We need a standard-size waterproof digital servo for 1/10 and 1/8 scale model cars and small robots. The customer is a big RC car maker who takes 100,000 a year and reopens the price with us every year, so aim for a solid mid-range product: cost matters, but stripped gears coming back would hurt us more. It has to give 20 kg cm (1.96 N m) at its peak and 0.98 N m in ordinary work, and run free at 250 degrees a second on 6 V. On 5 V it should lift 3.2 kg on a 25 mm horn. Travel is 90 degrees each way from a 500 to 2500 microsecond pulse, and a wild signal mustn't wreck it. Full torque is only for short moments, but a wheel will jam now and then, and a few seconds of that mustn't burn it out.

It drops into the usual 41 x 21 mm frame opening and takes four screws on a 49 x 10 mm pattern. Keep it within 32 mm below the mounting face and 20 mm above, output shaft included, and under 65 g. Horns are the normal 25-tooth type, 5.9 mm over the teeth with an M3 screw, and need at least 3.5 mm of free spline. Power is 5 to 6 V from the receiver through the common three-pin plug at 2.54 mm pitch, with at least 130 mm of lead outside the case. These cars run through wet grass, grit and puddles, so I want IP54 as a minimum. An owner should be able to change the gears with a screwdriver and fingers.

We're a plastics and small-gear shop. We have no gear hob finer than module 0.3, and we can't grind the bores of gears this small.

**Design reasoning**

**What 20 kg cm does inside a 20 mm case**

The peak is 1.96 N m. On a 25 mm horn that is 1.96 / 0.025 = 78 N sideways on the shaft, just above its upper support. The 5 V lift needs 3.2 × 9.81 × 0.025 = 0.78 N m, so the 6 V figures govern. The opening limits the body to about 40 x 20.3 mm. Inside the walls that leaves 17.6 mm of width for the motor, and no gear much over 17 mm across.

**Motor and ratio**

A brushed can motor 15.5 mm across and 18 mm long fits upright. It runs at 14,200 rpm on 6 V and stalls at 0.011 N m and 2.8 A. I allow 9% of the speed for gear drag, which leaves 12,900 rpm. For 250 degrees a second (41.7 rpm) the ratio must be about 12,900 / 41.7 = 310.

The board limits the current to 2.1 A, where the motor gives about 8.2 N mm. A slower winding of 12,900 rpm would need only 1.9 A for that, but would leave no speed for drag. With 0.77 for four greased stages, the output gives 8.2 × 310 × 0.77 = 1,960 N mm. Rated torque takes about 1.1 A.

In a jam the winding (6 / 2.8 = 2.14 ohm) makes 2.1² × 2.14 = 9.4 W. Over 3 s that is 28 J, about 4 °C averaged over a 16 g motor, though the winding itself gets hotter. The board then falls back to 0.5 A, and a thermistor beside the can cuts the motor at 70 °C.

**Four stages folded onto two axles**

Three stages would need 6.8:1 each. At the output, with module 0.4 and a 10-tooth pinion, that is a 68-tooth wheel 27 mm across, which the case can't hold. Four stages work: 14:76, 10:50, 12:48 and 14:40, or 310:1.

Set out in a row, their centres add up to 9 + 9 + 9 + 10.9 = 37.9 mm. With the motor's radius at one end and the output wheel's at the other, the row is 54 mm long, against 41. So the train folds back on itself. Gears 1 and 3 turn at different speeds on one fixed axle at x = -1, and gear 2 turns on another at x = -10, directly above the motor. The output is at x = 9.9.

The end axle needs a foot exactly where the motor's pinion comes up. A moulded bridge spans the pinion and holds the axle, and wheel 2 is a hollow hat that turns round the bridge.

**A first stage finer than our hobs**

With module 0.3 in the first stage, 9 mm centres allow 10:50. With the other stages as they are, that drops the train to 286:1 and the peak to 8.2 × 286 × 0.77 = 1.8 N m, which is short. The first stage is therefore module 0.2. We buy the motor pinion, and cut wheel 1 with a pot broach instead of a hob.

**Brass wheels, hard steel pinions**

The last mesh carries 1.96 / 0.008 = 245 N on 4.4 mm of face. I estimate about 215 MPa at the output wheel's roots, and up to 300 with the load on a tooth's tip. Glass-filled nylon stands about 110 MPa when damp, so plastic gears are out. C360 brass yields at 310 MPa and cuts quickly. Wheel 3, with 102 N on 2.2 mm at module 0.3, is stressed about a tenth more and can yield under a tip load, so it needs a wider face. The last two stages have 25 degree teeth, and 0.04 mm of thickness is moved from the steel pinions to the brass wheels.

The three pinions that we make are 16MnCr5, case-hardened. Each one's end is turned down and pressed into a broached bore of matching form, so the teeth themselves carry the torque. Wheel 1 carries only 5.5 N at its teeth and is anodised 7075 aluminium.

The axles are hardened 1.49 mm pins. A 2 mm axle would be far stronger, but pinion 1 is 2.49 mm across its roots and would keep only 0.23 mm under its teeth. As we can't grind these bores, they are reamed to 1.52 mm, with room for what hardening does to them.

**Holding the output shaft**

The last mesh pushes with about 270 N, 2 mm above the middle of the lower bearing; the bearings' middles are 8.75 mm apart. That puts 208 N on the lower one and 62 N on the upper. The horn's 78 N, taken 5.4 mm above the middle of the upper bearing, adds 48 N below and 126 N above. The worst sums are about 260 N and 190 N.

An MR126 (static rating 295 N) and an MR106 (220 N) carry this. The MR126 sits inside the output wheel, on a spigot of the deck, so bearing and teeth share 1.7 mm of height. The upper bearing slips onto its journal by hand, so no press force passes through the lower one.

**Position and end stops**

A potentiometer under the deck reads the output shaft itself, so play in the gears lies inside the control loop. Its slit tab is 1.22 mm thick and springs into a 1.20 mm slot. The tab is 0.3 mm off centre and enters one way only.

A 2 mm hardened pin in the output wheel meets lugs of the top cover at 97 degrees each way. That is 7 past the travel and 13 before the potentiometer's 220 degree track ends.

**Three mouldings and their seals**

A milled aluminium middle case would shed heat better, but would mean 100,000 milled cases a year. Moulded PA6-GF30 gives the bridge, bosses and seats in one shot. It asks for 0.5 degree of draft, and the long screw holes are cored from both ends.

Brass bushes spread the axles' load in the plastic at three of their four ends. They are turned, knurled and reamed. The fourth end, the end axle's foot, is pressed straight into the bridge.

Square-cut rings 0.85 mm high lie in 0.6 mm grooves at both case joints. A 1 mm O-ring on the shaft is squeezed by a sixth. Each case screw has a ring under its head, and a rubber grommet fills the lead's notch.

**Wires**

The board lies across the case beside the motor, held at its edges. Its components aren't in the model yet. Two wires run to the motor and three to the potentiometer, with enough slack for the board to lift out. No wire crosses a moving joint. The lead is bonded into the grommet, so a pull on it goes into the case.

**Building it and changing gears**

The motor, potentiometer, board and bottom cover go in from below. Gear 1 can't drop in from above, because the bridge overhangs it. It slides in from the side, 0.45 mm off its axis to pass the motor pinion, and the centre axle then goes through it by hand. The end axle, gear 2, output gear, gear 3, upper bearing and rings follow from above.

Four long screws from below clamp all three mouldings. With them out, the top cover lifts off, and the output gear and gears 1 to 3 come out by hand. The motor pinion stays on its shaft. The servo is drawn open, with its gears in place and the cover and screws beside it.

**Check against the brief**

- Peak 1.96 N m: to be tested. The sum only just reaches it, with an assumed efficiency of 0.77.
- Rated 0.98 N m and 3.2 kg at 5 V: met by calculation for short duty only. At 0.98 N m, 1.1² × 2.14 = 2.6 W warms a 16 g motor by 45 °C in about two minutes, so ordinary work isn't shown. How long the motor can hold them before the 70 °C cut-off is to be tested, against a duty cycle we must ask you for.
- 250 degrees a second: to be tested. 14,200 / 310 gives 45.8 rpm, or 275 degrees a second, with no gear drag, so drag can take 9% before the servo falls short. A 12,900 rpm winding would give just 250 with no drag at all, and so a little less in use.
- Travel of 90 degrees each way: met by the mechanism, with stops at 97. The response to a 500 to 2500 microsecond pulse depends on the board's program, and is to be tested.
- Wild signal: not met yet. The lugs should bear the peak torque only while cool. At 1.96 / 0.006 = 327 N the stop pin presses the edge of its hole, 1.9 mm deep in brass, with over 600 MPa, so it must be thicker or sit deeper. Its hold and a hit at full speed are then to be tested.
- Jam: the board limits it; winding temperature to be tested.
- Stripped gears: not ruled out until wheel 3 and the brass flanks are put right.
- Opening of 41 x 21: met for the body, 40 x 20.3. The grommet makes the length 40.9 and the lead stands out further, so the servo has to go in tilted, lead end first. That leaves little room, and is to be tested in a frame of real thickness.
- Screw pattern of 49 x 10: met.
- Height: met, 28.5 mm below the mounting face (limit 32) and 17.3 above (limit 20).
- Mass: met, 57 g against 65.
- Horn: met, standard spline and M3, 4.1 mm free against 3.5.
- Supply and plug: met. The 165 mm lead leaves about 150 outside, of the 130 needed.
- IP54: to be tested.
- Gear change by hand: met for the output gear and gears 1 to 3, but not for the pressed-on motor pinion. Will you accept that this one is changed in a workshop?
- Cost: not costed.

Another weak piece is the centre axle. I estimate 1,420 MPa in it at peak torque, so a hard blow on the horn may snap it. Its shock load and fatigue have to be worked out; a thicker axle needs a larger pinion 1. The lower bearing's boss (about 97 MPa) and the stop lugs (about 93) come close to damp nylon's 110, which drops as the case warms, so both need more section. The brass flanks are overstressed at peak and bed in, so full torque is for short stalls only. Their wear life is still to be calculated, and may call for a harder bronze. Tooth play alone gives about 0.45 degrees at the horn, and I expect about 1.1 with bores and bearings. Wheel 3 passes the output's neck with 0.15 mm to spare.

design.py (build123d, millimetres) builds the pieces and their assembly, and ends with product, the parts list, where each made piece names the folder of its shop programs. Its other words: bodies: what moves as one, the first standing still; joins: how the copies of a body hold; joints: a tree, each at 0 in the pose drawn; couples: gears, screws, belts and cables; cables: drawn only; order: each copy with the way it comes from, and how far; show: about six seconds of the product at work; beside: lies by the product; yearly: how many are made in a year; spec: the ratings, loads, sizes and flows of such a product; drives: what moves each axis; tools: tool points with their payload; tolerances: datums, sizes and fits that matter, by piece. Part 1 of 2:

FILE: design.py
import math
from collections import namedtuple

from build123d import *


# Heights are measured from the bench, x from the middle of the case.
CASE_L, CASE_W, CASE_R = 40, 20.3, 1.4  # at the seam
CASE_H = 40.1  # closed
DRAFT = 0.5
SEAM_Z, RIM_Z, DECK_Z, KERB_Z = 6.7, 26.4, 26.8, 27.5
WALL, FLOOR, INSIDE_R = 1.2, 1.5, 0.3  # the top cover's wall, the bottom cover's floor, inside corners
SPIGOT_L, SPIGOT_W, SPIGOT_R = 37.4, 17.6, 1.4  # the raised deck above, the case's mouth below
GROOVE_W, GROOVE_DEPTH = 0.75, 0.6  # round the deck and round the mouth
CASE_RING_W, CASE_RING_H, CASE_RING_GRIP = 0.45, 0.85, 0.04  # the square-cut seal in it, and its grip a side
SCREW_X, SCREW_Y, SCREW_HOLE = 17, 7.1, 2
SCREW_ENTRY = 2.25  # the same holes at the seam
CORNERS = [(sx * SCREW_X, sy * SCREW_Y) for sx in (1, -1) for sy in (1, -1)]
POST_R = 1.9  # corner posts round the case screws

# Gear train, 310 to 1. The last two stages have 25 degree teeth, and "extra" moves tooth thickness from the steel pinion to the brass wheel:
# at 1.96 N m the brass roots bear about 215 MPa, against a yield of 310.
BACKLASH = 0.01  # taken off every tooth; the wheels give more, so that they run free on moulded centres
Gear = namedtuple("Gear", "module teeth shift pressure extra backlash", defaults=(20, 0, BACKLASH))
MOTOR_PINION, WHEEL_1 = Gear(0.2, 14, 0.3), Gear(0.2, 76, -0.3, backlash=0.05)
PINION_1, WHEEL_2 = Gear(0.3, 10, 0.4), Gear(0.3, 50, -0.4, backlash=0.04)
PINION_2, WHEEL_3 = Gear(0.3, 12, 0, 25, -0.04), Gear(0.3, 48, 0, 25, 0.04, backlash=0.03)
PINION_3, OUTPUT_WHEEL = Gear(0.4, 14, 0.25, 25, -0.04), Gear(0.4, 40, 0, 25, 0.04, backlash=0.03)
OUTPUT_X, CENTRE_X, END_X = 9.9, -1, -10  # the motor stands under the end axle
RUNNING_BORE, AXLE_PLAY = 1.5, 0.01  # reamed bore of the bushes; the play comes off the axles
PINION_BORE = 1.52  # too fine to grind, so it is reamed with room for the quench
AXLE_D, AXLE_TOP_Z, AXLE_END_R = RUNNING_BORE - AXLE_PLAY, 39.5, 0.3
CENTRE_AXLE_L, END_AXLE_L = 16, 10
KNURL_D, KNURL_L, KNURL_RIDGES = 1.55, 1.3, 12  # holds the end axle's foot in the bridge, and passes through no gear
EDGE = 0.1  # break on small turned edges

# Each steel pinion's end is turned down to a seat, and pressed into its wheel's serrated bore.
Pinion = namedtuple("Pinion", "gear length seat_d seat_l wheel_bore")
STEEL_1 = Pinion(PINION_1, 3.4, 3.4, 1.1, 2.9)
STEEL_2 = Pinion(PINION_2, 6.4, 3.8, 1.3, 3.4)
STEEL_3 = Pinion(PINION_3, 7.3, 5.9, 2.2, 5.4)
SEAT_PRESS = 0.03
GEAR_1_Z = 26.9  # it stands on the deck bush
GEAR_1_PLAY, GEAR_1_SHIFT = 0.3, 0.45  # it slides in from the side, shifted clear of the motor pinion
WHEEL_1_T = 0.9
WHEEL_2_Z, WHEEL_2_T = 28.5, 1.2
HAT_D, HAT_H, HAT_BLEND = 10.8, 4, 0.4
HAT_BORE, HAT_ROOF = 7.8, 1.2
WHEEL_3_T = STEEL_3.seat_l
MOTOR_PINION_Z, MOTOR_PINION_L, MOTOR_PINION_BORE = 26.3, 2.1, 1.49

# Output gear, from the underside of its skirt
OUTPUT_Z, OUTPUT_T = 29.5, 4.4
SKIRT_D, SKIRT_H = 13.6, 0.8  # sets the lower bearing partly below the mesh
NECK_D, NECK_TOP = 6.5, 8.5
SPLINE_TEETH, SPLINE_D, SPLINE_ROOT_D, SPLINE_LAND = 25, 5.9, 5.3, 0.06  # 25T servo spline: vee teeth, with a land at tip and root
SPLINE_FROM, OUTPUT_H, SPLINE_CHAMFER = 12, 16.3, 0.25
HORN_THREAD, HORN_THREAD_L, HORN_CORE, HORN_CORE_L, HORN_SINK = 3, 5.5, 2.5, 7, 3.6  # M3 for the horn's screw
LOWER_SEAT_DEPTH = 2.5  # the lower bearing stands out of the skirt, and leaves a floor under the stop pin
RELIEF_D, RELIEF_H = 8.6, 0.3  # clears the lower bearing's inner ring
SLOT_L, SLOT_W, SLOT_DEPTH, SLOT_OFFSET = 4.4, 1.2, 2.2, 0.3  # for the potentiometer's tab; off centre, so that it enters one way only
STOP_PIN_D, STOP_PIN_L, STOP_PIN_R, STOP_PIN_DEPTH, STOP_PIN_PRESS = 2, 4, 6, 1.9, 0.02  # behind the neck
TRAVEL, OVERTRAVEL = 90, 7  # each way from mid travel: as commanded, and on to the stops
OUTPUT_TURN = 45  # from mid travel, at which the stop pin points along +x

# Output bearings. At 1.96 N m on a 25 mm horn the lower one takes 260 N at most, and the upper one 190.
Bearing = namedtuple("Bearing", "bore d width ball balls")
UPPER_BEARING = Bearing(6, 10, 2.5, 1.2, 10)  # MR106, static rating 220 N
LOWER_BEARING = Bearing(6, 12, 3, 1.6, 10)  # MR126, static rating 295 N
JOURNAL_D = UPPER_BEARING.bore - 0.007  # 6 g5: the upper bearing slips on by hand
LOWER_SEAT_D = LOWER_BEARING.d - 0.01  # 12 N7
SHAFT_RING_BORE, SHAFT_CORD = 5.8, 1  # the ring is stretched onto the journal

# Middle case
DECK_UNDER_Z = 24.5
WAIST_Z = 24  # where the core pins of the screw holes meet
RIM_EDGE = 0.15
KERB_W, KERB_BOSS_R = 0.85, 1.8  # the kerb runs round the deck, and inside the screw holes
DIP_W, DIP_DEPTH = 6, 0.15  # in the kerb at the motor's end
SCALLOP_R, SCALLOP_DEPTH = 5.8, 0.5
BREAK_OUT = 0.45  # from the middle of a screw hole to the sides of its opening
OUTPUT_BOSS_D = 6.8
OUTPUT_BOSS_BLEND, FLAT_BLEND = 1.5, 0.6  # at its root: all round, and along its flat under wheel 1
BRIDGE_D, BRIDGE_Z, BRIDGE_POST_D, BRIDGE_POST_Z, PINION_ROOM_Z = 7.2, 29.6, 4.9, 31.2, 28.7
MOTOR_Z, MOTOR_PAD_D, MOTOR_PAD_W = 22.7, 7.6, 3.8
MOTOR_SCREW_Y, MOTOR_SCREW_Z, MOTOR_SCREW_HOLE, MOTOR_SCREW_SINK = 5.5, 26.5, 1.8, 3.6
RIB = 0.9
BOARD_RIB_X, BOARD_RIB_Y = (1.5, 13.2), 7.9  # clear of the potentiometer's screws
BUSH_BOSS_D = 6.4  # under the deck bush
PLAY, MOTOR_BOSS_PLAY = 0.1, 0.05  # round bought parts and covers
END_PLAY = 0.2  # of all that lies between two mouldings, so that the screws close the joints first

# Bottom cover
STEP_H, STEP_R, STEP_EDGE, FOOT_EDGE = 0.8, 2.4, 0.3, 0.3  # the steps at its corners
LIP_Z, LIP_T, LIP_LEAD = 8, 0.85, 0.3
SHANK_HOLE, HEAD_SINK_D, HEAD_SINK_Z, HEAD_BLOCK_R, HEAD_BLOCK_Z = 1.95, 4.3, 2.8, 3.2, 3.8
RING_RECESS_D, RING_RECESS_H = 3.15, 0.47  # squeezes each screw's ring by a fifth, while the head bears on plastic

# Top cover
ROOF_Z, ROOF_EDGE = 36.3, 0.8
HUMP_W, HUMP_END_X, HUMP_R = 18, -14.5, 2.5
PAD_L, PAD_W, PAD_H = 15, 12, 0.5
SEAL_BOSS_D, SEAL_BOSS_Z, SEAL_BOSS_EDGE = 12.4, 41.7, 0.5  # leaves 4.1 of the spline free for a horn
SEAL_BORE, SEAL_BORE_H, SEAL_LEAD, SHAFT_HOLE = 7.65, 0.55, 0.15, 7.1  # a cone from bore to hole keeps the ring in
LUG_T, LUG_Y, LUG_FOOT = 3.2, 5.1, 0.8  # the two stops of the output, each flared into its wall
LUG_CORE_D, LUG_CORE_X, LUG_CORE_Y = 1.5, 2.5, 7  # cores each out, so far behind its face
EAR_SPAN, EAR_W, EAR_T, EAR_Z, EAR_R = 54, 18.4, 2.5, 28.5, 1.2  # standard servo mount: four holes on 49 x 10
MOUNT_X, MOUNT_Y, MOUNT_HOLE, MOUNT_SLOT = 49, 10, 4.4, 2.4
GUSSET_H, WHEEL_PLAY = 2.5, 0.2
PILOT_D, PILOT_DEPTH = 1.4, 6

# Brass bushes spread the axles' load in the plastic and take the gears' thrust
BUSH_D, BUSH_PRESS = 4, 0.04
BUSH_L, BUSH_NOSE_D, BUSH_NOSE_L = 1.9, 2.8, 0.3  # in the top cover; only the nose meets a gear, at its hub
BUSH_Z = AXLE_TOP_Z + END_PLAY - BUSH_L
DECK_BUSH_Z = AXLE_TOP_Z - CENTRE_AXLE_L
DECK_BUSH_L = GEAR_1_Z - DECK_BUSH_Z

# Motor, potentiometer, board and lead
MOTOR_D, MOTOR_CAN_L, MOTOR_CAP_D, MOTOR_L = 15.5, 14.5, 15, 18
MOTOR_BOSS_D, MOTOR_BOSS_H, MOTOR_SHAFT_D, MOTOR_THREAD_L = 5, 1.5, 1.5, 3
MOTOR_TAB_Y, MOTOR_TAB_H, MOTOR_TAB_W = 5.5, 1.8, 1.5
POT_SIDE, POT_H, POT_BUSH_D, POT_BUSH_H, POT_SHAFT_D = 10, 4.5, 4.5, 1.2, 3
POT_TAB_T, POT_TAB_SLIT = SLOT_W + 0.02, 0.4  # the slit tab springs in its slot, so the feedback has no play
POT_LUG_L, POT_LUG_T, POT_LUG_PITCH, POT_FENCE_H = 1.5, 0.3, 2.5, 2.5
POT_SCREW_Y, POT_SCREW_D, POT_SCREW_L, POT_SCREW_HEAD, POT_PILOT = 6.5, 1.4, 4, 4, 1.15
POT_NIP = 0.15  # the bosses end short of its back, so that the screws' heads clamp it
BOARD_X0, BOARD_X1, BOARD_W, BOARD_T = -1.4, 18.4, 17.3, 1
LEAD_D, LEAD_Z, MOTOR_WIRE_D, POT_WIRE_D = 1, 3.6, 1, 0.7
LEAD_PADS = [(13.4, 0), (11.2, 0), (9, 0)]  # signal, supply, ground
MOTOR_PADS = [(0.3, MOTOR_TAB_Y), (0.3, -MOTOR_TAB_Y)]
POT_PADS = [(16.7, k * POT_LUG_PITCH) for k in (-1, 0, 1)]
MOTOR_LOOP_X, MOTOR_LOOP_Y, MOTOR_LOOP_R = 5, 4.2, 3.1  # slack in the motor's wires
LEAD_WEB = 0.5  # joins the three cores
NOTCH_W, GROMMET_W, GROMMET_FLANGE = 3, 4.8, 0.9
GROMMET_SQUEEZE, GROMMET_RISE = 0.2, 0.15  # by each side of the notch, which grips the lead, and by the middle case from above
NOTCH_LEAD = 20  # degrees, where the notch passes the lip
PLUG_L, PLUG_W, PLUG_T, PLUG_PITCH = 14, 7.8, 2.6, 2.54
CASE_SCREW_D, CASE_SCREW_L, CASE_SCREW_HEAD, CASE_SCREW_HEAD_H, CASE_SCREW_THREAD_L, SCREW_CORD = 1.7, 30, 4, 1.3, 8, 0.6

LEAN = math.tan(math.radians(DRAFT))
X, Z, BELOW = [1, 0, 0], [0, 0, 1], [0, 0, -1]
UP = (Align.CENTER, Align.CENTER, Align.MIN)
DOWN = (Align.CENTER, Align.CENTER, Align.MAX)
RIM_IN = LEAN * (RIM_Z - SEAM_Z)  # how far the case's sides lean in at the rim
MOUTH_Z = SEAM_Z + GROOVE_DEPTH
POT_Z = DECK_UNDER_Z - POT_H
WHEEL_TOP = SKIRT_H + OUTPUT_T
SLOT_FROM = LOWER_SEAT_DEPTH + RELIEF_H
UPPER_BEARING_Z = OUTPUT_Z + NECK_TOP
SPIGOT_TOP_Z = OUTPUT_Z + LOWER_SEAT_DEPTH
LOWER_BEARING_Z = SPIGOT_TOP_Z - LOWER_BEARING.width


def level(z):
    return Plane.XY.offset(z)


def tip_d(gear):
    return gear.module * (gear.teeth + 2 + 2 * gear.shift)


def root_d(gear):
    return tip_d(gear) - 4.5 * gear.module


def polar(radius, angle):
    return radius * math.cos(angle), radius * math.sin(angle)


def half_tooth(gear, radius):
    """Half the angle that an involute tooth takes up at this radius."""
    pressure, pitch_r = math.radians(gear.pressure), gear.module * gear.teeth / 2
    roll = math.acos(min(pitch_r * math.cos(pressure) / radius, 1))
    thickness = gear.module * (math.pi / 2 + 2 * gear.shift * math.tan(pressure)) + gear.extra - gear.backlash
    return thickness / (2 * pitch_r) + math.tan(pressure) - pressure - math.tan(roll) + roll


def gap_flanks(gear):
    """Points from root to tip on both flanks of the gap that follows the tooth on +x."""
    root, tip, middle = root_d(gear) / 2, tip_d(gear) / 2, math.pi / gear.teeth
    radii = [root + (tip - root) * share for share in (0, 0.3, 0.55, 0.8, 1.03)]
    return [[polar(r, middle + side * (middle - half_tooth(gear, r))) for r in radii] for side in (-1, 1)]


def tooth_gaps(gear, z):
    """All the gaps of a gear at height z; a tooth points along +x."""
    flanks, tip, middle = gap_flanks(gear), tip_d(gear) / 2, math.pi / gear.teeth
    with BuildSketch() as gap:
        with BuildLine():
            for flank in flanks:
                Spline(flank)
            Line(flanks[0][0], flanks[1][0])
            Polyline(flanks[0][-1], polar(tip + gear.module, middle), flanks[1][-1])
        make_face()
    with BuildSketch(level(z)) as gaps:
        with PolarLocations(0, gear.teeth):
            add(gap.sketch)
    return gaps.sketch


def spline_groove():
    """Corners of the spline's vee groove that follows the tooth on +x; the flanks run out just past the tips."""
    root, tip, pitch = SPLINE_ROOT_D / 2, SPLINE_D / 2, math.tau / SPLINE_TEETH
    floor, crest = SPLINE_LAND / SPLINE_ROOT_D, SPLINE_LAND / SPLINE_D
    corners = [(tip + EDGE, crest / 2), (tip, crest), (root, pitch / 2 - floor)]
    return [polar(r, angle) for r, angle in corners] + [polar(r, pitch - angle) for r, angle in reversed(corners)]


def serration(pinion):
    """Corners of the broach that lets a pinion's turned-down teeth into its wheel."""
    gear, inner, outer = pinion.gear, pinion.wheel_bore / 2, (pinion.seat_d - SEAT_PRESS) / 2
    tooth = [(inner, -1), (outer, -1), (outer, 0), (outer, 1), (inner, 1)]
    return [polar(r, k * math.tau / gear.teeth + side * half_tooth(gear, r)) for k in range(gear.teeth) for r, side in tooth]


def serrated_bore(pinion):
    with BuildSketch() as bore:
        Polygon(*serration(pinion), align=None)
        Circle(pinion.wheel_bore / 2)
    return bore.sketch


def section(*corners):
    """Half the section of a turned piece, from its (radius, height) corners."""
    with BuildSketch(Plane.XZ) as half:
        Polygon(*corners, align=None)
    return half.sketch


def case_outline(z, inset=0):
    with BuildSketch(level(z)) as outline:
        RectangleRounded(CASE_L - 2 * inset, CASE_W - 2 * inset, CASE_R)
    return outline.sketch


def spigot_outline(z, grow=0):
    with BuildSketch(level(z)) as outline:
        RectangleRounded(SPIGOT_L + 2 * grow, SPIGOT_W + 2 * grow, SPIGOT_R + grow)
    return outline.sketch


def corner_blocks(z, radius):
    """A block in each corner, rounded about the case screw."""
    reach = 10
    with BuildSketch(level(z)) as blocks:
        with GridLocations(2 * (SCREW_X - radius) + reach, 2 * (SCREW_Y - radius) + reach, 2, 2):
            RectangleRounded(reach, reach, radius)
    return blocks.sketch


def seal_groove(z):
    with BuildSketch(level(z)) as groove:
        RectangleRounded(SPIGOT_L + 2 * GROOVE_W, SPIGOT_W + 2 * GROOVE_W, CASE_R)
        RectangleRounded(SPIGOT_L, SPIGOT_W, SPIGOT_R, mode=Mode.SUBTRACT)
    return groove.sketch


def pinion_room():
    """Centres the motor's boss, and is the room for its pinion under the bridge."""
    with BuildPart() as room:
        with BuildSketch(level(MOTOR_Z)):
            with Locations((END_X, 0)):
                Circle((MOTOR_BOSS_D + MOTOR_BOSS_PLAY) / 2)
        extrude(amount=PINION_ROOM_Z - MOTOR_Z, taper=DRAFT)
    return room.part


def case_room():
    """The hollow of the middle case, round its posts, ribs and seats."""
    with BuildPart() as room:
        extrude(spigot_outline(MOUTH_Z), DECK_UNDER_Z - MOUTH_Z, taper=DRAFT)
        fillet(room.edges().group_by(Axis.Z)[-1], INSIDE_R)
        extrude(corner_blocks(MOUTH_Z, POST_R), DECK_UNDER_Z - MOUTH_Z, taper=-DRAFT, mode=Mode.SUBTRACT)
        # rebate for the lower case ring, which is stretched round the four posts
        with BuildSketch(level(SEAM_Z)):
            RectangleRounded(SPIGOT_L, SPIGOT_W, SPIGOT_R)
            add(corner_blocks(0, POST_R), mode=Mode.SUBTRACT)
            add(seal_groove(0))
        extrude(amount=GROOVE_DEPTH)
        # ribs that keep the board down, and a pair that stops its end
        for z, places in ((LIP_Z + BOARD_T + END_PLAY, BOARD_RIB_X), (LIP_Z + PLAY, [BOARD_X0 - PLAY - RIB / 2])):
            with BuildSketch(level(z)):
                with Locations([(x, side * (BOARD_RIB_Y + 1)) for x in places for side in (1, -1)]):
                    Rectangle(RIB, 2)
            extrude(amount=DECK_UNDER_Z - LIP_Z, taper=-DRAFT, mode=Mode.SUBTRACT)
        # the motor's seat and the boss under the centre axle
        with BuildSketch(level(MOTOR_Z)):
            with Locations((END_X, 0)):
                Circle(MOTOR_PAD_D / 2)
                SlotCenterToCenter(2 * MOTOR_SCREW_Y, MOTOR_PAD_W, rotation=90)
            with Locations((CENTRE_X, 0)):
                Circle(BUSH_BOSS_D / 2)
            with Locations(((END_X + CENTRE_X) / 2, 0)):
                Rectangle(CENTRE_X - END_X, WALL)
        extrude(amount=DECK_UNDER_Z - MOTOR_Z, mode=Mode.SUBTRACT)
        # the potentiometer's fences and screw bosses
        with BuildSketch(level(DECK_UNDER_Z)):
            with Locations((OUTPUT_X, 0)):
                with GridLocations(POT_SIDE + PLAY + RIB, 0, 2, 1):
                    Rectangle(RIB, POT_SIDE * 0.6)
        extrude(amount=-POT_FENCE_H, mode=Mode.SUBTRACT)
        with BuildSketch(level(POT_Z + POT_NIP)):
            with Locations([(OUTPUT_X, side * POT_SCREW_Y) for side in (1, -1)]):
                Circle(POT_SCREW_Y - (POT_SIDE + PLAY) / 2)
        extrude(amount=POT_H, taper=-DRAFT, mode=Mode.SUBTRACT)
    return room.part


WAY_X, WAY_W = CENTRE_X + GEAR_1_SHIFT / 2, tip_d(WHEEL_1) + GEAR_1_SHIFT + GEAR_1_PLAY  # the way by which gear 1 slides in


def output_boss():
    """Carries the lower bearing, and blends into the deck."""
    root, foot, height = OUTPUT_BOSS_D / 2, OUTPUT_BOSS_D / 2 + 2 * OUTPUT_BOSS_BLEND, LOWER_BEARING_Z - DECK_Z
    with BuildPart() as boss:
        with BuildSketch(Plane.XZ) as half:
            with Locations((OUTPUT_X, DECK_Z)):
                Polygon((0, -EDGE), (foot, -EDGE), (foot, 0), (root, 0), (root - LEAN * height, height), (0, height), align=None)
            fillet(half.vertices().group_by(Axis.Y)[1].sort_by(Axis.X)[0], OUTPUT_BOSS_BLEND)
        revolve(axis=Axis((OUTPUT_X, 0, 0), (0, 0, 1)))
        with BuildSketch(Plane.XZ) as way:
            with Locations((WAY_X, DECK_Z)):
                Polygon((0, 0), (WAY_W / 2, 0), (WAY_W / 2 + LEAN * height, height), (0, height), align=None)
            fillet(way.vertices().group_by(Axis.Y)[0].sort_by(Axis.X)[-1], FLAT_BLEND)
        extrude(amount=foot, both=True, mode=Mode.SUBTRACT)
    return boss.part


def make_middle_case():
    with BuildPart() as case:
        extrude(case_outline(SEAM_Z), RIM_Z - SEAM_Z, taper=DRAFT)
        fillet(case.edges().group_by(Axis.Z)[-1], RIM_EDGE)
        extrude(seal_groove(RIM_Z), -GROOVE_DEPTH, mode=Mode.SUBTRACT)
        extrude(spigot_outline(RIM_Z), KERB_Z - RIM_Z, taper=DRAFT)
        chamfer(case.edges().group_by(Axis.Z)[-1], EDGE)
        # the deck is sunk inside its kerb, which dips at the motor's end and has a scallop on each side of gear 1
        with BuildSketch(level(DECK_Z)):
            Rectangle(SPIGOT_L - 2 * KERB_W, SPIGOT_W - 2 * KERB_W)
            add(corner_blocks(0, KERB_BOSS_R), mode=Mode.SUBTRACT)
        extrude(amount=KERB_Z - DECK_Z, mode=Mode.SUBTRACT)
        with Locations((-SPIGOT_L / 2, 0, KERB_Z)):
            Box(3 * KERB_W, DIP_W, DIP_DEPTH, align=DOWN, mode=Mode.SUBTRACT)
        with Locations((CENTRE_X, 0, KERB_Z - SCALLOP_DEPTH + SCALLOP_R)):
            Cylinder(SCALLOP_R, CASE_W, rotation=(90, 0, 0), mode=Mode.SUBTRACT)
        # output boss and bridge, each with a flat that lets gear 1 slide in
        add(output_boss())
        with BuildSketch(level(DECK_Z)):
            with Locations((END_X, 0)):
                Circle(BRIDGE_D / 2)
            with Locations((WAY_X, 0)):
                Rectangle(WAY_W, CASE_W, mode=Mode.SUBTRACT)
        extrude(amount=BRIDGE_Z - DECK_Z, taper=DRAFT)
        # snug seat for the MR126, with the same flat
        with Locations((OUTPUT_X, 0, LOWER_BEARING_Z)):
            Cylinder(LOWER_BEARING.bore / 2, LOWER_BEARING.width, align=UP)
        chamfer(case.edges().group_by(Axis.Z)[-1], LIP_LEAD)
        with Locations((WAY_X, 0, LOWER_BEARING_Z)):
            Box(WAY_W + PLAY, CASE_W, LOWER_BEARING.width, align=UP, mode=Mode.SUBTRACT)
        with Locations((END_X, 0, PINION_ROOM_Z)):
            Cylinder(BRIDGE_POST_D / 2, BRIDGE_POST_Z - PINION_ROOM_Z, align=UP)
        add(case_room(), mode=Mode.SUBTRACT)
        add(pinion_room(), mode=Mode.SUBTRACT)
        # holes for the case screws, cored from both ends
        for z, d in ((SEAM_Z, SCREW_ENTRY), (KERB_Z, SCREW_HOLE)):
            with BuildSketch(level(z)):
                with Locations(CORNERS):
                    Circle(d / 2)
            extrude(amount=WAIST_Z - z, taper=DRAFT, mode=Mode.SUBTRACT)
        with BuildSketch(level(RIM_Z)):
            with Locations((SCREW_X - BREAK_OUT + SPIGOT_R, 0)):
                with GridLocations(0, 2 * (SCREW_Y + BREAK_OUT + SPIGOT_R), 1, 2):
                    Rectangle(2 * SPIGOT_R, 2 * SPIGOT_R)  # at the output end the holes break out of the deck's corners
        extrude(amount=KERB_Z - RIM_Z, mode=Mode.SUBTRACT)
        # seats of the deck bush and the end axle
        for x, d, top, floor in ((CENTRE_X, BUSH_D, DECK_Z, DECK_BUSH_Z), (END_X, AXLE_D, BRIDGE_POST_Z, AXLE_TOP_Z - END_AXLE_L)):
            with Locations((x, 0, top)):
                CounterSinkHole(d / 2, d / 2 + 0.15, top - floor, 90)
        # motor screws
        with Locations([(END_X, side * MOTOR_SCREW_Y, DECK_Z) for side in (1, -1)]):
            CounterBoreHole(MOTOR_SCREW_HOLE / 2, MOTOR_SCREW_SINK / 2, DECK_Z - MOTOR_SCREW_Z, DECK_Z - MOTOR_Z)
        # the potentiometer's bush, shaft and screws
        with Locations((OUTPUT_X, 0, DECK_UNDER_Z)):
            Cylinder((POT_BUSH_D + PLAY) / 2, POT_BUSH_H + PLAY, align=UP, mode=Mode.SUBTRACT)
        with BuildSketch(level(DECK_UNDER_Z)):
            with Locations((OUTPUT_X, 0)):
                Circle(POT_SHAFT_D / 2 + 0.18)
        extrude(amount=SPIGOT_TOP_Z - DECK_UNDER_Z, taper=DRAFT, mode=Mode.SUBTRACT)
        with BuildSketch(level(POT_Z)):
            with Locations([(OUTPUT_X, side * POT_SCREW_Y) for side in (1, -1)]):
                Circle(POT_PILOT / 2)
        extrude(amount=POT_SCREW_L + 0.6, taper=DRAFT, mode=Mode.SUBTRACT)
    return case.part


def make_bottom_cover():
    with BuildPart() as cover:
        extrude(case_outline(SEAM_Z), STEP_H - SEAM_Z, taper=DRAFT)
        fillet(cover.faces().sort_by(Axis.Z)[0].edges(), STEP_EDGE)
        with BuildPart() as foot:
            extrude(case_outline(SEAM_Z), -SEAM_Z, taper=DRAFT)
            extrude(corner_blocks(0, STEP_R), SEAM_Z, mode=Mode.SUBTRACT)
            fillet(foot.faces().sort_by(Axis.Z)[0].edges(), FOOT_EDGE)
        # the lip that enters the middle case, inside the ring
        extrude(spigot_outline(SEAM_Z, -PLAY / 2), LIP_Z - SEAM_Z)
        chamfer(cover.edges().group_by(Axis.Z)[-1], LIP_LEAD)
        extrude(corner_blocks(SEAM_Z, POST_R + PLAY), LIP_Z - SEAM_Z, mode=Mode.SUBTRACT)
        with BuildPart(mode=Mode.SUBTRACT) as room:
            extrude(spigot_outline(LIP_Z, -LIP_T), FLOOR - LIP_Z, taper=DRAFT)
            fillet(room.edges().group_by(Axis.Z)[0], INSIDE_R)
            extrude(corner_blocks(SEAM_Z, POST_R), FLOOR - SEAM_Z, taper=-DRAFT, mode=Mode.SUBTRACT)
            extrude(corner_blocks(FLOOR, HEAD_BLOCK_R), HEAD_BLOCK_Z - FLOOR, mode=Mode.SUBTRACT)
        # screw holes, sunk for the heads and their rings
        with BuildSketch(level(SEAM_Z)):
            with Locations(CORNERS):
                Circle(SHANK_HOLE / 2)
        extrude(amount=-SEAM_Z, taper=DRAFT, mode=Mode.SUBTRACT)
        with Locations([(x, y, HEAD_SINK_Z) for x, y in CORNERS]):
            Cylinder(HEAD_SINK_D / 2, HEAD_SINK_Z, align=DOWN, mode=Mode.SUBTRACT)
            Cylinder(RING_RECESS_D / 2, RING_RECESS_H, align=UP, mode=Mode.SUBTRACT)
        # notch for the grommet
        with BuildSketch(level(FLOOR)):
            with Locations((SPIGOT_L / 2, 0)):
                Rectangle(4, NOTCH_W)
        extrude(amount=LIP_Z, taper=-DRAFT, mode=Mode.SUBTRACT)
        with BuildSketch(level(SEAM_Z)):
            with Locations((SPIGOT_L / 2, 0)):
                Rectangle(4, NOTCH_W + 2 * PLAY)
        extrude(amount=LIP_Z - SEAM_Z, taper=-NOTCH_LEAD, mode=Mode.SUBTRACT)
    return cover.part


def hump_outline(z, inset=0):
    """The raised gear housing of the top cover."""
    with BuildSketch(level(z)) as outline:
        with Locations(((HUMP_END_X + inset + OUTPUT_X) / 2, 0)):
            Rectangle(OUTPUT_X - HUMP_END_X - inset, HUMP_W - 2 * inset)
        fillet(outline.vertices().group_by(Axis.X)[0], HUMP_R - inset)
        with Locations((OUTPUT_X, 0)):
            Circle(HUMP_W / 2 - inset)
    return outline.sketch


def make_top_cover():
    """Carries the upper bearing, the shaft seal, the output's stops and the axles' upper ends."""
    with BuildPart() as cover:
        extrude(case_outline(RIM_Z, RIM_IN), EAR_Z - RIM_Z)
        extrude(case_outline(EAR_Z, RIM_IN), ROOF_Z - EAR_Z, taper=DRAFT)
        fillet(cover.edges().group_by(Axis.Z)[-1], ROOF_EDGE)
        extrude(hump_outline(ROOF_Z - WALL), CASE_H - ROOF_Z + WALL, taper=2 * DRAFT)
        fillet(cover.edges().group_by(Axis.Z)[-1], ROOF_EDGE)
        with BuildSketch(level(CASE_H)):
            with Locations(((END_X + CENTRE_X) / 2, 0)):
                RectangleRounded(PAD_L, PAD_W, HUMP_R - WALL)
        extrude(amount=PAD_H)
        with Locations((OUTPUT_X, 0, CASE_H)):
            Cone(SEAL_BOSS_D / 2, SEAL_BOSS_D / 2 - EDGE, SEAL_BOSS_Z - CASE_H, align=UP)
        chamfer(cover.faces().sort_by(Axis.Z)[-1].edges(), SEAL_BOSS_EDGE)
        # ears with slotted holes and a gusset each
        with BuildSketch(level(EAR_Z)):
            RectangleRounded(EAR_SPAN, EAR_W, EAR_R)
            with GridLocations(MOUNT_X, MOUNT_Y, 2, 2):
                Circle(MOUNT_HOLE / 2, mode=Mode.SUBTRACT)
            with GridLocations(EAR_SPAN, MOUNT_Y, 2, 2):
                Rectangle(EAR_SPAN - MOUNT_X, MOUNT_SLOT, mode=Mode.SUBTRACT)
        extrude(amount=EAR_T)
        toe, heel, ear_top = EAR_SPAN / 2 - EAR_R, SPIGOT_L / 2, EAR_Z + EAR_T
        with BuildSketch(Plane.XZ):
            Polygon((-toe, ear_top), (toe, ear_top), (heel, ear_top + GUSSET_H), (-heel, ear_top + GUSSET_H), align=None)
        extrude(amount=WALL / 2, both=True)
        with BuildPart(mode=Mode.SUBTRACT) as room:
            extrude(spigot_outline(RIM_Z, PLAY / 2), ROOF_Z - WALL - RIM_Z, taper=DRAFT)
            fillet(room.edges().group_by(Axis.Z)[-1], INSIDE_R)
            extrude(hump_outline(ROOF_Z - WALL, WALL), CASE_H - ROOF_Z, taper=2 * DRAFT)
            fillet(room.edges().group_by(Axis.Z)[-1], INSIDE_R)
            extrude(corner_blocks(KERB_Z + END_PLAY, KERB_BOSS_R), ROOF_Z - KERB_Z, taper=-DRAFT, mode=Mode.SUBTRACT)
            with BuildSketch(level(KERB_Z)):
                with Locations((OUTPUT_X, 0)):
                    Circle(tip_d(OUTPUT_WHEEL) / 2 + WHEEL_PLAY)  # the screw bosses clear the output wheel
            extrude(amount=ROOF_Z - WALL - KERB_Z, taper=DRAFT)
            with Locations((OUTPUT_X, 0, UPPER_BEARING_Z)):
                Cylinder(SEAL_BOSS_D / 2, WALL, align=UP, mode=Mode.SUBTRACT)
            with Locations([(x, 0, BUSH_Z + BUSH_NOSE_L) for x in (CENTRE_X, END_X)]):
                Cylinder(BUSH_D / 2 + RIB, WALL, align=UP, mode=Mode.SUBTRACT)
            # a lug on each side wall meets the stop pin; its back slants past wheel 3
            stop_x = OUTPUT_X + polar(STOP_PIN_R, math.radians(TRAVEL + OVERTRAVEL))[0] - STOP_PIN_D / 2
            with BuildSketch(level(ROOF_Z - WALL)):
                Polygon((stop_x - LUG_T, LUG_Y), (stop_x, LUG_Y), (stop_x, HUMP_W / 2 - WALL - LUG_FOOT),
                        (stop_x + LUG_FOOT + WALL, HUMP_W / 2), (stop_x - LUG_T - HUMP_W / 2 + LUG_Y, HUMP_W / 2), align=None)
                mirror(about=Plane.XZ)
            extrude(amount=CASE_H - ROOF_Z, taper=-DRAFT, mode=Mode.SUBTRACT)
            with BuildSketch(level(ROOF_Z - WALL)):
                with Locations([(stop_x - LUG_CORE_X, side * LUG_CORE_Y) for side in (1, -1)]):
                    Circle(LUG_CORE_D / 2)
            extrude(amount=CASE_H - ROOF_Z, taper=DRAFT)
        # pocket for MR106 with its lead-in, the shaft ring's bore and the shaft's hole
        pocket, seat = UPPER_BEARING.d / 2, UPPER_BEARING_Z + UPPER_BEARING.width + END_PLAY
        bore, hole = SEAL_BORE / 2, SHAFT_HOLE / 2
        with BuildSketch(Plane.XZ):
            with Locations((OUTPUT_X, 0)):
                Polygon((0, UPPER_BEARING_Z), (pocket + LIP_LEAD, UPPER_BEARING_Z), (pocket, UPPER_BEARING_Z + LIP_LEAD), (pocket, seat),
                        (bore + SEAL_LEAD, seat), (bore, seat + SEAL_LEAD), (bore, seat + SEAL_BORE_H),
                        (hole, seat + SEAL_BORE_H + bore - hole), (hole, SEAL_BOSS_Z), (0, SEAL_BOSS_Z), align=None)
        revolve(axis=Axis((OUTPUT_X, 0, 0), (0, 0, 1)), mode=Mode.SUBTRACT)
        with Locations([(x, 0, BUSH_Z) for x in (CENTRE_X, END_X)]):
            Cylinder(BUSH_D / 2, BUSH_L, align=UP, mode=Mode.SUBTRACT)
        with BuildSketch(level(KERB_Z)):
            with Locations(CORNERS):
                Circle(PILOT_D / 2)
        extrude(amount=PILOT_DEPTH, taper=DRAFT, mode=Mode.SUBTRACT)
    return cover.part


def make_axle_bush():
    """Stands on its nose; its outside is knurled."""
    bore, nose, seat, lead = RUNNING_BORE / 2, BUSH_NOSE_D / 2, (BUSH_D + BUSH_PRESS) / 2, 2 * EDGE
    with BuildPart() as bush:
        revolve(section((bore + lead, 0), (nose, 0), (nose, BUSH_NOSE_L), (seat - EDGE, BUSH_NOSE_L), (seat, BUSH_NOSE_L + EDGE),
                        (seat, BUSH_L - lead), (seat - lead, BUSH_L), (bore, BUSH_L), (bore, lead)), Axis.Z)
    return bush.part


def make_deck_bush():
    """Takes the centre axle's foot, and gear 1 runs on its end; its outside is knurled."""
    with BuildPart() as bush:
        Cylinder((BUSH_D + BUSH_PRESS) / 2, DECK_BUSH_L, align=UP)
        chamfer(bush.edges().filter_by(GeomType.CIRCLE), 2 * EDGE)
        Hole(RUNNING_BORE / 2)
        chamfer(bush.edges().filter_by(GeomType.CIRCLE).group_by(SortBy.RADIUS)[0], EDGE)
    return bush.part


def steel_pinion(pinion):
    """Stands on its seat's end."""
    bore, seat, tip, top = PINION_BORE / 2, pinion.seat_d / 2, tip_d(pinion.gear) / 2, pinion.length
    with BuildPart() as blank:
        revolve(section((bore + EDGE, 0), (seat - EDGE, 0), (seat, EDGE), (seat, pinion.seat_l), (tip, pinion.seat_l), (tip, top - EDGE),
                        (tip - EDGE, top), (bore + EDGE, top), (bore, top - EDGE), (bore, EDGE)), Axis.Z)
        extrude(tooth_gaps(pinion.gear, 0), top, mode=Mode.SUBTRACT)
    return blank.part


def make_pinion_1():
    return steel_pinion(STEEL_1)


def make_pinion_2():
    return steel_pinion(STEEL_2)


def make_pinion_3():
    return steel_pinion(STEEL_3)


def make_wheel_1():
    with BuildPart() as wheel:
        Cylinder(tip_d(WHEEL_1) / 2, WHEEL_1_T, align=UP)
        extrude(serrated_bore(STEEL_1), WHEEL_1_T, mode=Mode.SUBTRACT)
        extrude(tooth_gaps(WHEEL_1, 0), WHEEL_1_T, mode=Mode.SUBTRACT)
    return wheel.part


def make_wheel_3():
    with BuildPart() as wheel:
        Cylinder(tip_d(WHEEL_3) / 2, WHEEL_3_T, align=UP)
        chamfer(wheel.edges().filter_by(GeomType.CIRCLE), EDGE)
        extrude(serrated_bore(STEEL_3), WHEEL_3_T, mode=Mode.SUBTRACT)
        extrude(tooth_gaps(WHEEL_3, 0), WHEEL_3_T, mode=Mode.SUBTRACT)
    return wheel.part


def make_wheel_2():
    """A hat, hollow to clear the bridge."""
    with BuildPart() as wheel:
        Cylinder(tip_d(WHEEL_2) / 2, WHEEL_2_T, align=UP)
        Cylinder(HAT_D / 2, HAT_H, align=UP)
        rounds = wheel.edges().filter_by(GeomType.CIRCLE)
        root = rounds.group_by(Axis.Z)[1].sort_by(SortBy.RADIUS)[0]
        fillet(root, HAT_BLEND)
        chamfer([edge for edge in rounds if edge != root], EDGE)
        Cylinder(HAT_BORE / 2, HAT_H - HAT_ROOF, align=UP, mode=Mode.SUBTRACT)
        extrude(serrated_bore(STEEL_2), HAT_H, mode=Mode.SUBTRACT)
        extrude(tooth_gaps(WHEEL_2, 0), WHEEL_2_T, mode=Mode.SUBTRACT)
    return wheel.part


def make_output_gear():
    tip, journal, spline, recess = tip_d(OUTPUT_WHEEL) / 2, JOURNAL_D / 2, SPLINE_D / 2, LOWER_SEAT_D / 2
    skirt, lead = SKIRT_D / 2, 2 * EDGE
    with BuildPart() as gear:
        revolve(section((0, SLOT_FROM), (RELIEF_D / 2, SLOT_FROM), (RELIEF_D / 2, LOWER_SEAT_DEPTH), (recess, LOWER_SEAT_DEPTH),
                        (recess, lead), (recess + lead, 0), (skirt, 0), (skirt, SKIRT_H), (tip - lead, SKIRT_H), (tip, SKIRT_H + lead),
                        (tip, WHEEL_TOP - lead), (tip - lead, WHEEL_TOP), (NECK_D / 2, WHEEL_TOP), (NECK_D / 2, NECK_TOP),
                        (journal, NECK_TOP), (journal, SPLINE_FROM - EDGE), (spline, SPLINE_FROM),
                        (spline, OUTPUT_H - SPLINE_CHAMFER), (spline - SPLINE_CHAMFER, OUTPUT_H), (0, OUTPUT_H)), Axis.Z)
        with Locations((0, 0, OUTPUT_H)):
            CounterSinkHole(HORN_THREAD / 2, HORN_SINK / 2, HORN_THREAD_L, 90)
            Hole(HORN_CORE / 2, HORN_CORE_L)
        with BuildSketch(level(SLOT_FROM)):
            with Locations((0, SLOT_OFFSET)):
                SlotOverall(SLOT_L, SLOT_W)
        extrude(amount=SLOT_DEPTH, mode=Mode.SUBTRACT)
        with Locations((STOP_PIN_R, 0, WHEEL_TOP)):
            Hole((STOP_PIN_D - STOP_PIN_PRESS) / 2, STOP_PIN_DEPTH)
        extrude(tooth_gaps(OUTPUT_WHEEL, SKIRT_H), OUTPUT_T, mode=Mode.SUBTRACT)
        with BuildSketch(level(SPLINE_FROM)):
            with PolarLocations(0, SPLINE_TEETH):
                Polygon(*spline_groove(), align=None)
        extrude(amount=OUTPUT_H - SPLINE_FROM, mode=Mode.SUBTRACT)
    return gear.part


def grommet_slot(x):
    """Follows the flat three-core lead, which passes on edge."""
    with BuildSketch(Plane.YZ.offset(x)) as slot:
        with Locations((0, LEAD_Z)):
            Rectangle(LEAD_WEB, 2 * LEAD_D)
            with GridLocations(0, LEAD_D, 1, 3):
                Circle(LEAD_D / 2)
    return slot.sketch


def make_grommet():
    """Fills the bottom cover's notch under the case ring, and is drawn unsqueezed."""
    inside, outside = SPIGOT_L / 2 - LIP_T - PLAY, CASE_L / 2
    with BuildPart() as grommet:
        with BuildSketch(level(FLOOR)):
            with Locations(((inside + outside) / 2, 0)):
                Rectangle(outside - inside, NOTCH_W + 2 * GROMMET_SQUEEZE)
            with Locations((inside - GROMMET_FLANGE / 2, 0)):
                Rectangle(GROMMET_FLANGE, GROMMET_W)
        extrude(amount=SEAM_Z + GROMMET_RISE - FLOOR)
        with BuildSketch(Plane.YZ.offset(outside)):
            with Locations((0, LEAD_Z)):
                RectangleRounded(GROMMET_W, 2 * (SEAM_Z + GROMMET_RISE + PLAY - LEAD_Z), GROMMET_FLANGE / 2)
        extrude(amount=GROMMET_FLANGE)
        extrude(grommet_slot(0), CASE_L, mode=Mode.SUBTRACT)
    return grommet.part


BOARD_HOLES = [(LEAD_PADS, 0.9), (MOTOR_PADS, 0.9), (POT_PADS, 0.7)]
BOARD_NOTCH_R = POST_R + 0.2


def make_control_board():
    """Bare board, notched round two corner posts."""
    with BuildPart() as board:
        with BuildSketch():
            with Locations(((BOARD_X0 + BOARD_X1) / 2, 0)):
                Rectangle(BOARD_X1 - BOARD_X0, BOARD_W)
            add(corner_blocks(0, BOARD_NOTCH_R), mode=Mode.SUBTRACT)
            for pads, d in BOARD_HOLES:
                with Locations(pads):
                    Circle(d / 2, mode=Mode.SUBTRACT)
        extrude(amount=BOARD_T)
    return board.part


# Bought parts


def make_motor():
    """Its front face lies on z = 0."""
    with BuildPart() as motor:
        Cylinder(MOTOR_D / 2, MOTOR_CAN_L, align=DOWN)
        fillet(motor.edges().group_by(Axis.Z)[-1], 0.6)
        Cylinder(MOTOR_CAP_D / 2, MOTOR_L, align=DOWN)
        Cylinder(MOTOR_BOSS_D / 2, MOTOR_BOSS_H, align=UP)
        with Locations((0, 0, -MOTOR_L)):
            Cylinder(MOTOR_BOSS_D / 2, 1, align=DOWN)
            with GridLocations(0, 2 * MOTOR_TAB_Y, 1, 2):
                Box(MOTOR_TAB_W, 0.3, MOTOR_TAB_H, align=DOWN)
        with Locations((0, 0, MOTOR_BOSS_H)):
            Hole(MOTOR_SHAFT_D / 2 + 0.02, MOTOR_L)
        with GridLocations(0, 2 * MOTOR_SCREW_Y, 1, 2):
            Cylinder(0.8, MOTOR_THREAD_L, align=DOWN, mode=Mode.SUBTRACT)  # M1.6
    return motor.part


def make_motor_shaft():
    with BuildPart() as shaft:
        with Locations((0, 0, MOTOR_BOSS_H - MOTOR_L)):
            Cylinder(MOTOR_SHAFT_D / 2, MOTOR_PINION_Z + MOTOR_PINION_L - MOTOR_Z + MOTOR_L - MOTOR_BOSS_H, align=UP)
        chamfer(shaft.edges().group_by(Axis.Z)[-1], 2 * EDGE)
    return shaft.part


def make_motor_pinion():
    """Stock pinion, sold as a press fit on the shaft."""
    with BuildPart() as pinion:
        Cylinder(tip_d(MOTOR_PINION) / 2, MOTOR_PINION_L, align=UP)
        Hole(MOTOR_PINION_BORE / 2)
        chamfer(pinion.edges().filter_by(GeomType.CIRCLE), EDGE)
        extrude(tooth_gaps(MOTOR_PINION, 0), MOTOR_PINION_L, mode=Mode.SUBTRACT)
    return pinion.part


def make_potentiometer():
    """Its front face lies on z = 0."""
    with BuildPart() as pot:
        with BuildSketch():
            RectangleRounded(POT_SIDE, POT_SIDE, 1)
        extrude(amount=-POT_H)
        Cylinder(POT_BUSH_D / 2, POT_BUSH_H, align=UP)
        with Locations((0, 0, POT_BUSH_H)):
            Hole(POT_SHAFT_D / 2 + 0.02, POT_H)
        with Locations((-(POT_SIDE + POT_LUG_L) / 2, 0, -POT_H)):
            with GridLocations(0, POT_LUG_PITCH, 1, 3):
                Box(POT_LUG_L, 1, POT_LUG_T, align=UP)
    return pot.part


def make_potentiometer_shaft():
    tab_from = SPIGOT_TOP_Z - DECK_UNDER_Z
    with BuildPart() as shaft:
        with Locations((0, 0, POT_BUSH_H - POT_H)):
            Cylinder(POT_SHAFT_D / 2, tab_from + SLOT_DEPTH + POT_H - POT_BUSH_H, align=UP)
        with Locations((0, SLOT_OFFSET, tab_from)):
            with GridLocations(0, POT_TAB_T + POT_SHAFT_D, 1, 2):
                Box(POT_SHAFT_D, POT_SHAFT_D, SLOT_DEPTH, align=UP, mode=Mode.SUBTRACT)
        chamfer(shaft.edges().group_by(Axis.Z)[-1].filter_by(Axis.X), 3 * EDGE)
        with Locations((0, SLOT_OFFSET, tab_from)):
            Box(2 * POT_SHAFT_D, POT_TAB_SLIT, SLOT_DEPTH, align=UP, mode=Mode.SUBTRACT)
    return shaft.part


def bearing_ring(bearing, outer):
    """A ring of an open ball bearing; balls and cage are drawn with the inner one."""
    track, land = (bearing.bore + bearing.d) / 4, bearing.ball / 3
    with BuildPart() as ring:
        Cylinder(bearing.d / 2 if outer else track - land, bearing.width, align=UP)
        Hole(track + land if outer else bearing.bore / 2)
        chamfer(ring.edges().filter_by(GeomType.CIRCLE), EDGE)
        with Locations((0, 0, bearing.width / 2)):
            if outer:
                Torus(track, bearing.ball / 2 + 0.02, mode=Mode.SUBTRACT)
            else:
                with PolarLocations(track, bearing.balls):
                    Sphere(bearing.ball / 2, rotation=(0, 0, 180))
                with BuildSketch(level(bearing.width / 2)):
                    Circle(track + land / 2)
                    Circle(track - land / 2, mode=Mode.SUBTRACT)
        if not outer:
            extrude(amount=EDGE, both=True)
    return ring.part


def make_bearing_inner():
    return bearing_ring(UPPER_BEARING, outer=False)


def make_bearing_outer():
    return bearing_ring(UPPER_BEARING, outer=True)


def make_lower_bearing_inner():
    return bearing_ring(LOWER_BEARING, outer=False)


def make_lower_bearing_outer():
    return bearing_ring(LOWER_BEARING, outer=True)


def make_stop_pin():
    with BuildPart() as pin:
        Cylinder(STOP_PIN_D / 2, STOP_PIN_L, align=UP)
        chamfer(pin.edges().filter_by(GeomType.CIRCLE), 2 * EDGE)
    return pin.part


def axle(length):
    with BuildPart() as pin:
        Cylinder(AXLE_D / 2, length, align=DOWN)
        fillet(pin.edges().filter_by(GeomType.CIRCLE), AXLE_END_R)
    return pin.part


def make_centre_axle():
    return axle(CENTRE_AXLE_L)


def make_end_axle():
    with BuildPart() as pin:
        add(axle(END_AXLE_L))
        with BuildSketch(level(AXLE_END_R - END_AXLE_L)):
            with PolarLocations(KNURL_D / 2 - EDGE, KNURL_RIDGES):
                RegularPolygon(EDGE, 4)
        extrude(amount=KNURL_L)
    return pin.part


def cross_screw(d, length, head_d, head_h):
    with BuildPart() as screw:
        Cylinder(head_d / 2, head_h, align=UP)
        fillet(screw.edges().group_by(Axis.Z)[-1], head_h / 2)
        Cylinder(d / 2, length, align=DOWN)
        chamfer(screw.edges().group_by(Axis.Z)[0], d / 8)
        with BuildSketch(level(head_h)):
            Rectangle(d * 1.1, d / 4)
            Rectangle(d / 4, d * 1.1)
        extrude(amount=-head_h * 0.6, mode=Mode.SUBTRACT)
    return screw.part


def make_motor_screw():
    return cross_screw(1.6, 6, 3.2, 1.3)


def make_potentiometer_screw():
    return cross_screw(POT_SCREW_D, POT_SCREW_L, POT_SCREW_HEAD, 1)


def make_case_screw():
    return cross_screw(CASE_SCREW_D, CASE_SCREW_L, CASE_SCREW_HEAD, CASE_SCREW_HEAD_H)


def o_ring(bore, cord):
    with BuildPart() as ring:
        Torus((bore + cord) / 2, cord / 2)
    return ring.part


def make_shaft_ring():
    return o_ring(SHAFT_RING_BORE, SHAFT_CORD)


def make_screw_ring():
    return o_ring(CASE_SCREW_D, SCREW_CORD)


def make_case_ring():
    """A square-cut ring as it lies stretched round the deck, or round the posts in the case's mouth."""
    with BuildPart() as ring:
        extrude(spigot_outline(0, CASE_RING_W - CASE_RING_GRIP), CASE_RING_H)
        extrude(spigot_outline(0, -CASE_RING_GRIP), CASE_RING_H, mode=Mode.SUBTRACT)
    return ring.part


def make_plug():
    """JR-type servo plug, three sockets at 2.54; the lead enters at x = 0."""
    with BuildPart() as plug:
        Box(PLUG_L, PLUG_W, PLUG_T, align=(Align.MIN, Align.CENTER, Align.MIN))
        chamfer(plug.edges().filter_by(Axis.X).group_by(Axis.Z)[-1], 0.6)  # keys it in the receiver
        with Locations((PLUG_L, 0, PLUG_T / 2)):
            with GridLocations(0, PLUG_PITCH, 1, 3):
                Box(PLUG_L, 0.9, 0.9, mode=Mode.SUBTRACT)
    return plug.part


# Every gear is turned so that its teeth mesh with the next one.
STAGES = [(MOTOR_PINION, WHEEL_1), (PINION_1, WHEEL_2), (PINION_2, WHEEL_3), (PINION_3, OUTPUT_WHEEL)]
TURN = [OUTPUT_TURN]
for small, large in reversed(STAGES):
    TURN.insert(0, (180 - TURN[0] * large.teeth) / small.teeth)
RATIO = [large.teeth / small.teeth for small, large in STAGES]
GEAR_3_TOP = GEAR_1_Z + STEEL_1.length + STEEL_3.length
OUTPUT_RANGE = [-TRAVEL - OUTPUT_TURN, TRAVEL - OUTPUT_TURN]

BENCH_HEADING = 39
COVER_ON_BENCH = Location((14, 35.9, -RIM_Z), (0, 0, BENCH_HEADING + 180))
SCREW_TILT = math.degrees(math.atan((CASE_SCREW_HEAD - CASE_SCREW_D) / 2 / (CASE_SCREW_L - CASE_SCREW_D / 8)))
SCREWS_ON_BENCH = [COVER_ON_BENCH * Location((along, aside, RIM_Z + CASE_SCREW_HEAD / 2), (0, 0, 180)) * Rotation(0, SCREW_TILT - 90, 0)
                   for along, aside in [(20.1, -11.3), (14.5, -14.3), (9.5, -17.3), (20.1, 11.3)]]
SCREW_HEADING = [*polar(1, math.radians(BENCH_HEADING)), -math.tan(math.radians(SCREW_TILT))]
COIL_X, COIL_Y, COIL_R, COIL_PITCH, COIL_QUARTERS, COIL_HEADING = 23, 17.9, 7.2, 1.1, 13, 67
COIL_CLIMB, LEAD_BEND = 3.3, 3.6  # the inner end crosses over the coil
PLUG_X, PLUG_Y, PLUG_TAIL = -4, 12, 9

def lead_core(layer):
    """One core of the flat lead, from its pad through the grommet and round the coil to the plug; layer 1 is the top one, -1 the lowest."""
    pad_x, z, low = LEAD_PADS[1 - layer][0], LEAD_Z + layer * LEAD_D, (1.5 + layer) * LEAD_D
    high, mouth, heading = low + COIL_CLIMB, CASE_L / 2 + GROMMET_FLANGE, math.radians(COIL_HEADING)
    way = [([pad_x, 0, LIP_Z], BELOW), ([pad_x + LIP_Z - z, 0, z], X), ([mouth, 0, z], X),
           ([mouth + LEAD_BEND * math.sin(heading), LEAD_BEND * (1 - math.cos(heading)), z], [*polar(1, heading), 0])]
    for quarter in range(COIL_QUARTERS + 1):
        angle, climb = heading + (quarter - 1) * math.pi / 2, max(quarter + 3 - COIL_QUARTERS, 0) / 3
        x, y = polar(COIL_R - COIL_PITCH * quarter / 4, angle)
        way.append(([COIL_X + x, COIL_Y + y, low + climb * COIL_CLIMB], [*polar(1, angle + math.pi / 2), 0.2 if 0 < climb < 1 else 0]))
    return way + [([COIL_X - COIL_R, COIL_Y, high], [-1, -1, 0]), ([PLUG_X + PLUG_TAIL, PLUG_Y - LEAD_D, low], [-1, 0, 0]),
                  ([PLUG_X, PLUG_Y, PLUG_W / 2 + layer * PLUG_PITCH], [-1, 0, 0])]


def motor_wire(pad):
    """Loops over the bottom cover's floor, so that the board lifts out of the case."""
    x, y = pad
    side, z, low = math.copysign(1, y), MOTOR_Z - MOTOR_L - MOTOR_TAB_H + MOTOR_WIRE_D / 2, FLOOR + MOTOR_WIRE_D
    inner, middle, outer = (side * (MOTOR_LOOP_Y + k * MOTOR_LOOP_R) for k in (-1, 0, 1))
    return [([END_X + MOTOR_TAB_W / 2, y, z], X), ([MOTOR_LOOP_X - MOTOR_LOOP_R, inner, low], X), ([MOTOR_LOOP_X, inner, low], X),
            ([MOTOR_LOOP_X + MOTOR_LOOP_R, middle, low], [0, side, 0]), ([MOTOR_LOOP_X, outer, low], [-1, 0, 0]), ([x, y, LIP_Z], Z)]


def potentiometer_wire(pad):
    """Loops back under the deck, so that the board lifts out of the case."""
    x, y = pad
    lug, bend = OUTPUT_X - POT_SIDE / 2 - POT_LUG_L, 3.5 * POT_WIRE_D
    top, z = POT_Z + POT_LUG_T / 2, LIP_Z + BOARD_T + 2 * bend
    return [([lug, y, top], [-1, 0, 0]), ([lug - bend, y, top - bend], BELOW), ([lug - bend, y, z + bend], BELOW), ([lug, y, z], X),
            ([x - bend, y, z], X), ([x, y, z - bend], BELOW), ([x, y, LIP_Z + BOARD_T], BELOW)]


def cable(d, colour, way):
    return {"d": d, "finish": f"{colour} plastic", "through": [["case", point, direction] for point, direction in way]}


if __name__ == "__main__":
    motor_screw, pot_screw, case_screw = make_motor_screw(), make_potentiometer_screw(), make_case_screw()
    case_ring, screw_ring, bush = make_case_ring(), make_screw_ring(), make_axle_bush()
    output = Location((OUTPUT_X, 0, OUTPUT_Z), (0, 0, OUTPUT_TURN))
    assembly = Compound(children=[
        Location((0, 0, 0)) * make_middle_case(),  # Middle case-1
        Location((0, 0, 0)) * make_bottom_cover(),  # Bottom cover-1
        *[Location((0, 0, z)) * case_ring for z in (MOUTH_Z - CASE_RING_H, RIM_Z - GROOVE_DEPTH)],  # Case ring
        Location((0, 0, 0)) * make_grommet(),  # Grommet-1
        Location((0, 0, LIP_Z + BOARD_T), (180, 0, 0)) * make_control_board(),  # Control board-1
        Location((END_X, 0, MOTOR_Z)) * make_motor(),  # Motor-1
        Location((END_X, 0, MOTOR_Z)) * make_motor_shaft(),  # Motor shaft-1
        Location((END_X, 0, MOTOR_PINION_Z), (0, 0, TURN[0])) * make_motor_pinion(),  # Motor pinion-1
        *[Location((END_X, side * MOTOR_SCREW_Y, MOTOR_SCREW_Z), (0, 0, 25)) * motor_screw for side in (-1, 1)],  # Motor screw
        Location((OUTPUT_X, 0, DECK_UNDER_Z)) * make_potentiometer(),  # Potentiometer-1
        Location((OUTPUT_X, 0, DECK_UNDER_Z), (0, 0, OUTPUT_TURN)) * make_potentiometer_shaft(),  # Potentiometer shaft-1
        *[Location((OUTPUT_X, side * POT_SCREW_Y, POT_Z), (180, 0, 0)) * pot_screw for side in (-1, 1)],  # Potentiometer screw
        Location((CENTRE_X, 0, DECK_BUSH_Z)) * make_deck_bush(),  # Deck bush-1
        Location((CENTRE_X, 0, AXLE_TOP_Z)) * make_centre_axle(),  # Centre axle-1
        Location((END_X, 0, AXLE_TOP_Z)) * make_end_axle(),  # End axle-1
        Location((CENTRE_X, 0, GEAR_1_Z), (0, 0, TURN[1])) * make_pinion_1(),  # Pinion 1-1
        Location((CENTRE_X, 0, GEAR_1_Z + STEEL_1.seat_l - WHEEL_1_T), (0, 0, TURN[1])) * make_wheel_1(),  # Wheel 1-1
        Location((END_X, 0, BRIDGE_POST_Z), (0, 0, TURN[2])) * make_pinion_2(),  # Pinion 2-1
        Location((END_X, 0, WHEEL_2_Z), (0, 0, TURN[2])) * make_wheel_2(),  # Wheel 2-1
        Location((CENTRE_X, 0, GEAR_3_TOP), (180, 0, -TURN[3])) * make_pinion_3(),  # Pinion 3-1
        Location((CENTRE_X, 0, GEAR_3_TOP - WHEEL_3_T), (0, 0, TURN[3])) * make_wheel_3(),  # Wheel 3-1
        output * make_output_gear(),  # Output gear-1
        output * Location((STOP_PIN_R, 0, WHEEL_TOP - STOP_PIN_DEPTH)) * make_stop_pin(),  # Stop pin-1
        Location((OUTPUT_X, 0, LOWER_BEARING_Z)) * make_lower_bearing_inner(),  # Lower bearing inner-1
        Location((OUTPUT_X, 0, LOWER_BEARING_Z)) * make_lower_bearing_outer(),  # Lower bearing outer-1
        Location((OUTPUT_X, 0, UPPER_BEARING_Z)) * make_bearing_inner(),  # Bearing inner-1
        Location((OUTPUT_X, 0, UPPER_BEARING_Z)) * make_bearing_outer(),  # Bearing outer-1
        Location((OUTPUT_X, 0, UPPER_BEARING_Z + UPPER_BEARING.width + SHAFT_CORD / 2)) * make_shaft_ring(),  # Shaft ring-1
        Location((PLUG_X, PLUG_Y - PLUG_T / 2, PLUG_W / 2), (-90, 0, 180)) * make_plug(),  # Plug-1
        COVER_ON_BENCH * make_top_cover(),  # Top cover-1
        *[COVER_ON_BENCH * Location((x, 0, BUSH_Z)) * bush for x in (CENTRE_X, END_X)],  # Axle bush
        *[place * case_screw for place in SCREWS_ON_BENCH],  # Case screw
        *[place * Location((0, 0, -SCREW_CORD / 2)) * screw_ring for place in SCREWS_ON_BENCH],  # Screw ring
    ])

CASE_PLASTIC = {"material": "PA6-GF30", "finish": "#16181b plastic"}
BRASS = {"material": "brass C360", "finish": "brass"}
STEEL = {"material": "case-hardening steel 16MnCr5", "finish": "steel"}
MOTOR = "brushed DC motor 15.5 x 18, 6 V, 14200 rpm, stall 0.011 N m at 2.8 A, shaft 1.5, two M1.6 on 11"
POT = "servo potentiometer 10 mm, 5k linear over 220 deg, slit drive tab"
MR106 = "open ball bearing MR106, 6 x 10 x 2.5, greased"
MR126 = "open ball bearing MR126, 6 x 12 x 3, greased"

product = {
    "name": "Standard-size waterproof digital servo, 20 kg cm, with its top cover off",
    "yearly": 100000,
    "pieces": {
        "Middle case": {"folder": "middle_case", **CASE_PLASTIC},
        "Bottom cover": {"folder": "bottom_cover", **CASE_PLASTIC},
        "Top cover": {"folder": "top_cover", **CASE_PLASTIC},
        "Axle bush": {"folder": "axle_bush", **BRASS},
        "Deck bush": {"folder": "deck_bush", **BRASS},
        "Output gear": {"folder": "output_gear", **BRASS},
        "Wheel 1": {"folder": "wheel_1", "material": "aluminium 7075-T6", "finish": "#6c7a80 anodised aluminium"},
        "Wheel 2": {"folder": "wheel_2", **BRASS},
        "Wheel 3": {"folder": "wheel_3", **BRASS},
        "Pinion 1": {"folder": "pinion_1", **STEEL},
        "Pinion 2": {"folder": "pinion_2", **STEEL},
        "Pinion 3": {"folder": "pinion_3", **STEEL},
        "Grommet": {"folder": "grommet", "material": "rubber NBR", "finish": "black rubber"},
        "Control board": {"folder": "control_board", "material": "FR4", "finish": "green"},
        "Motor": {"bought": MOTOR, "material": "steel", "finish": "zinc steel", "grams": 16,
                  "threads": [{"male": False, "d": 1.6, "pitch": 0.35, "from": [0, y, 0], "to": [0, y, -MOTOR_THREAD_L]} for y in (MOTOR_SCREW_Y, -MOTOR_SCREW_Y)]},
        "Motor shaft": {"bought": MOTOR, "material": "steel", "finish": "steel", "grams": 0.3},
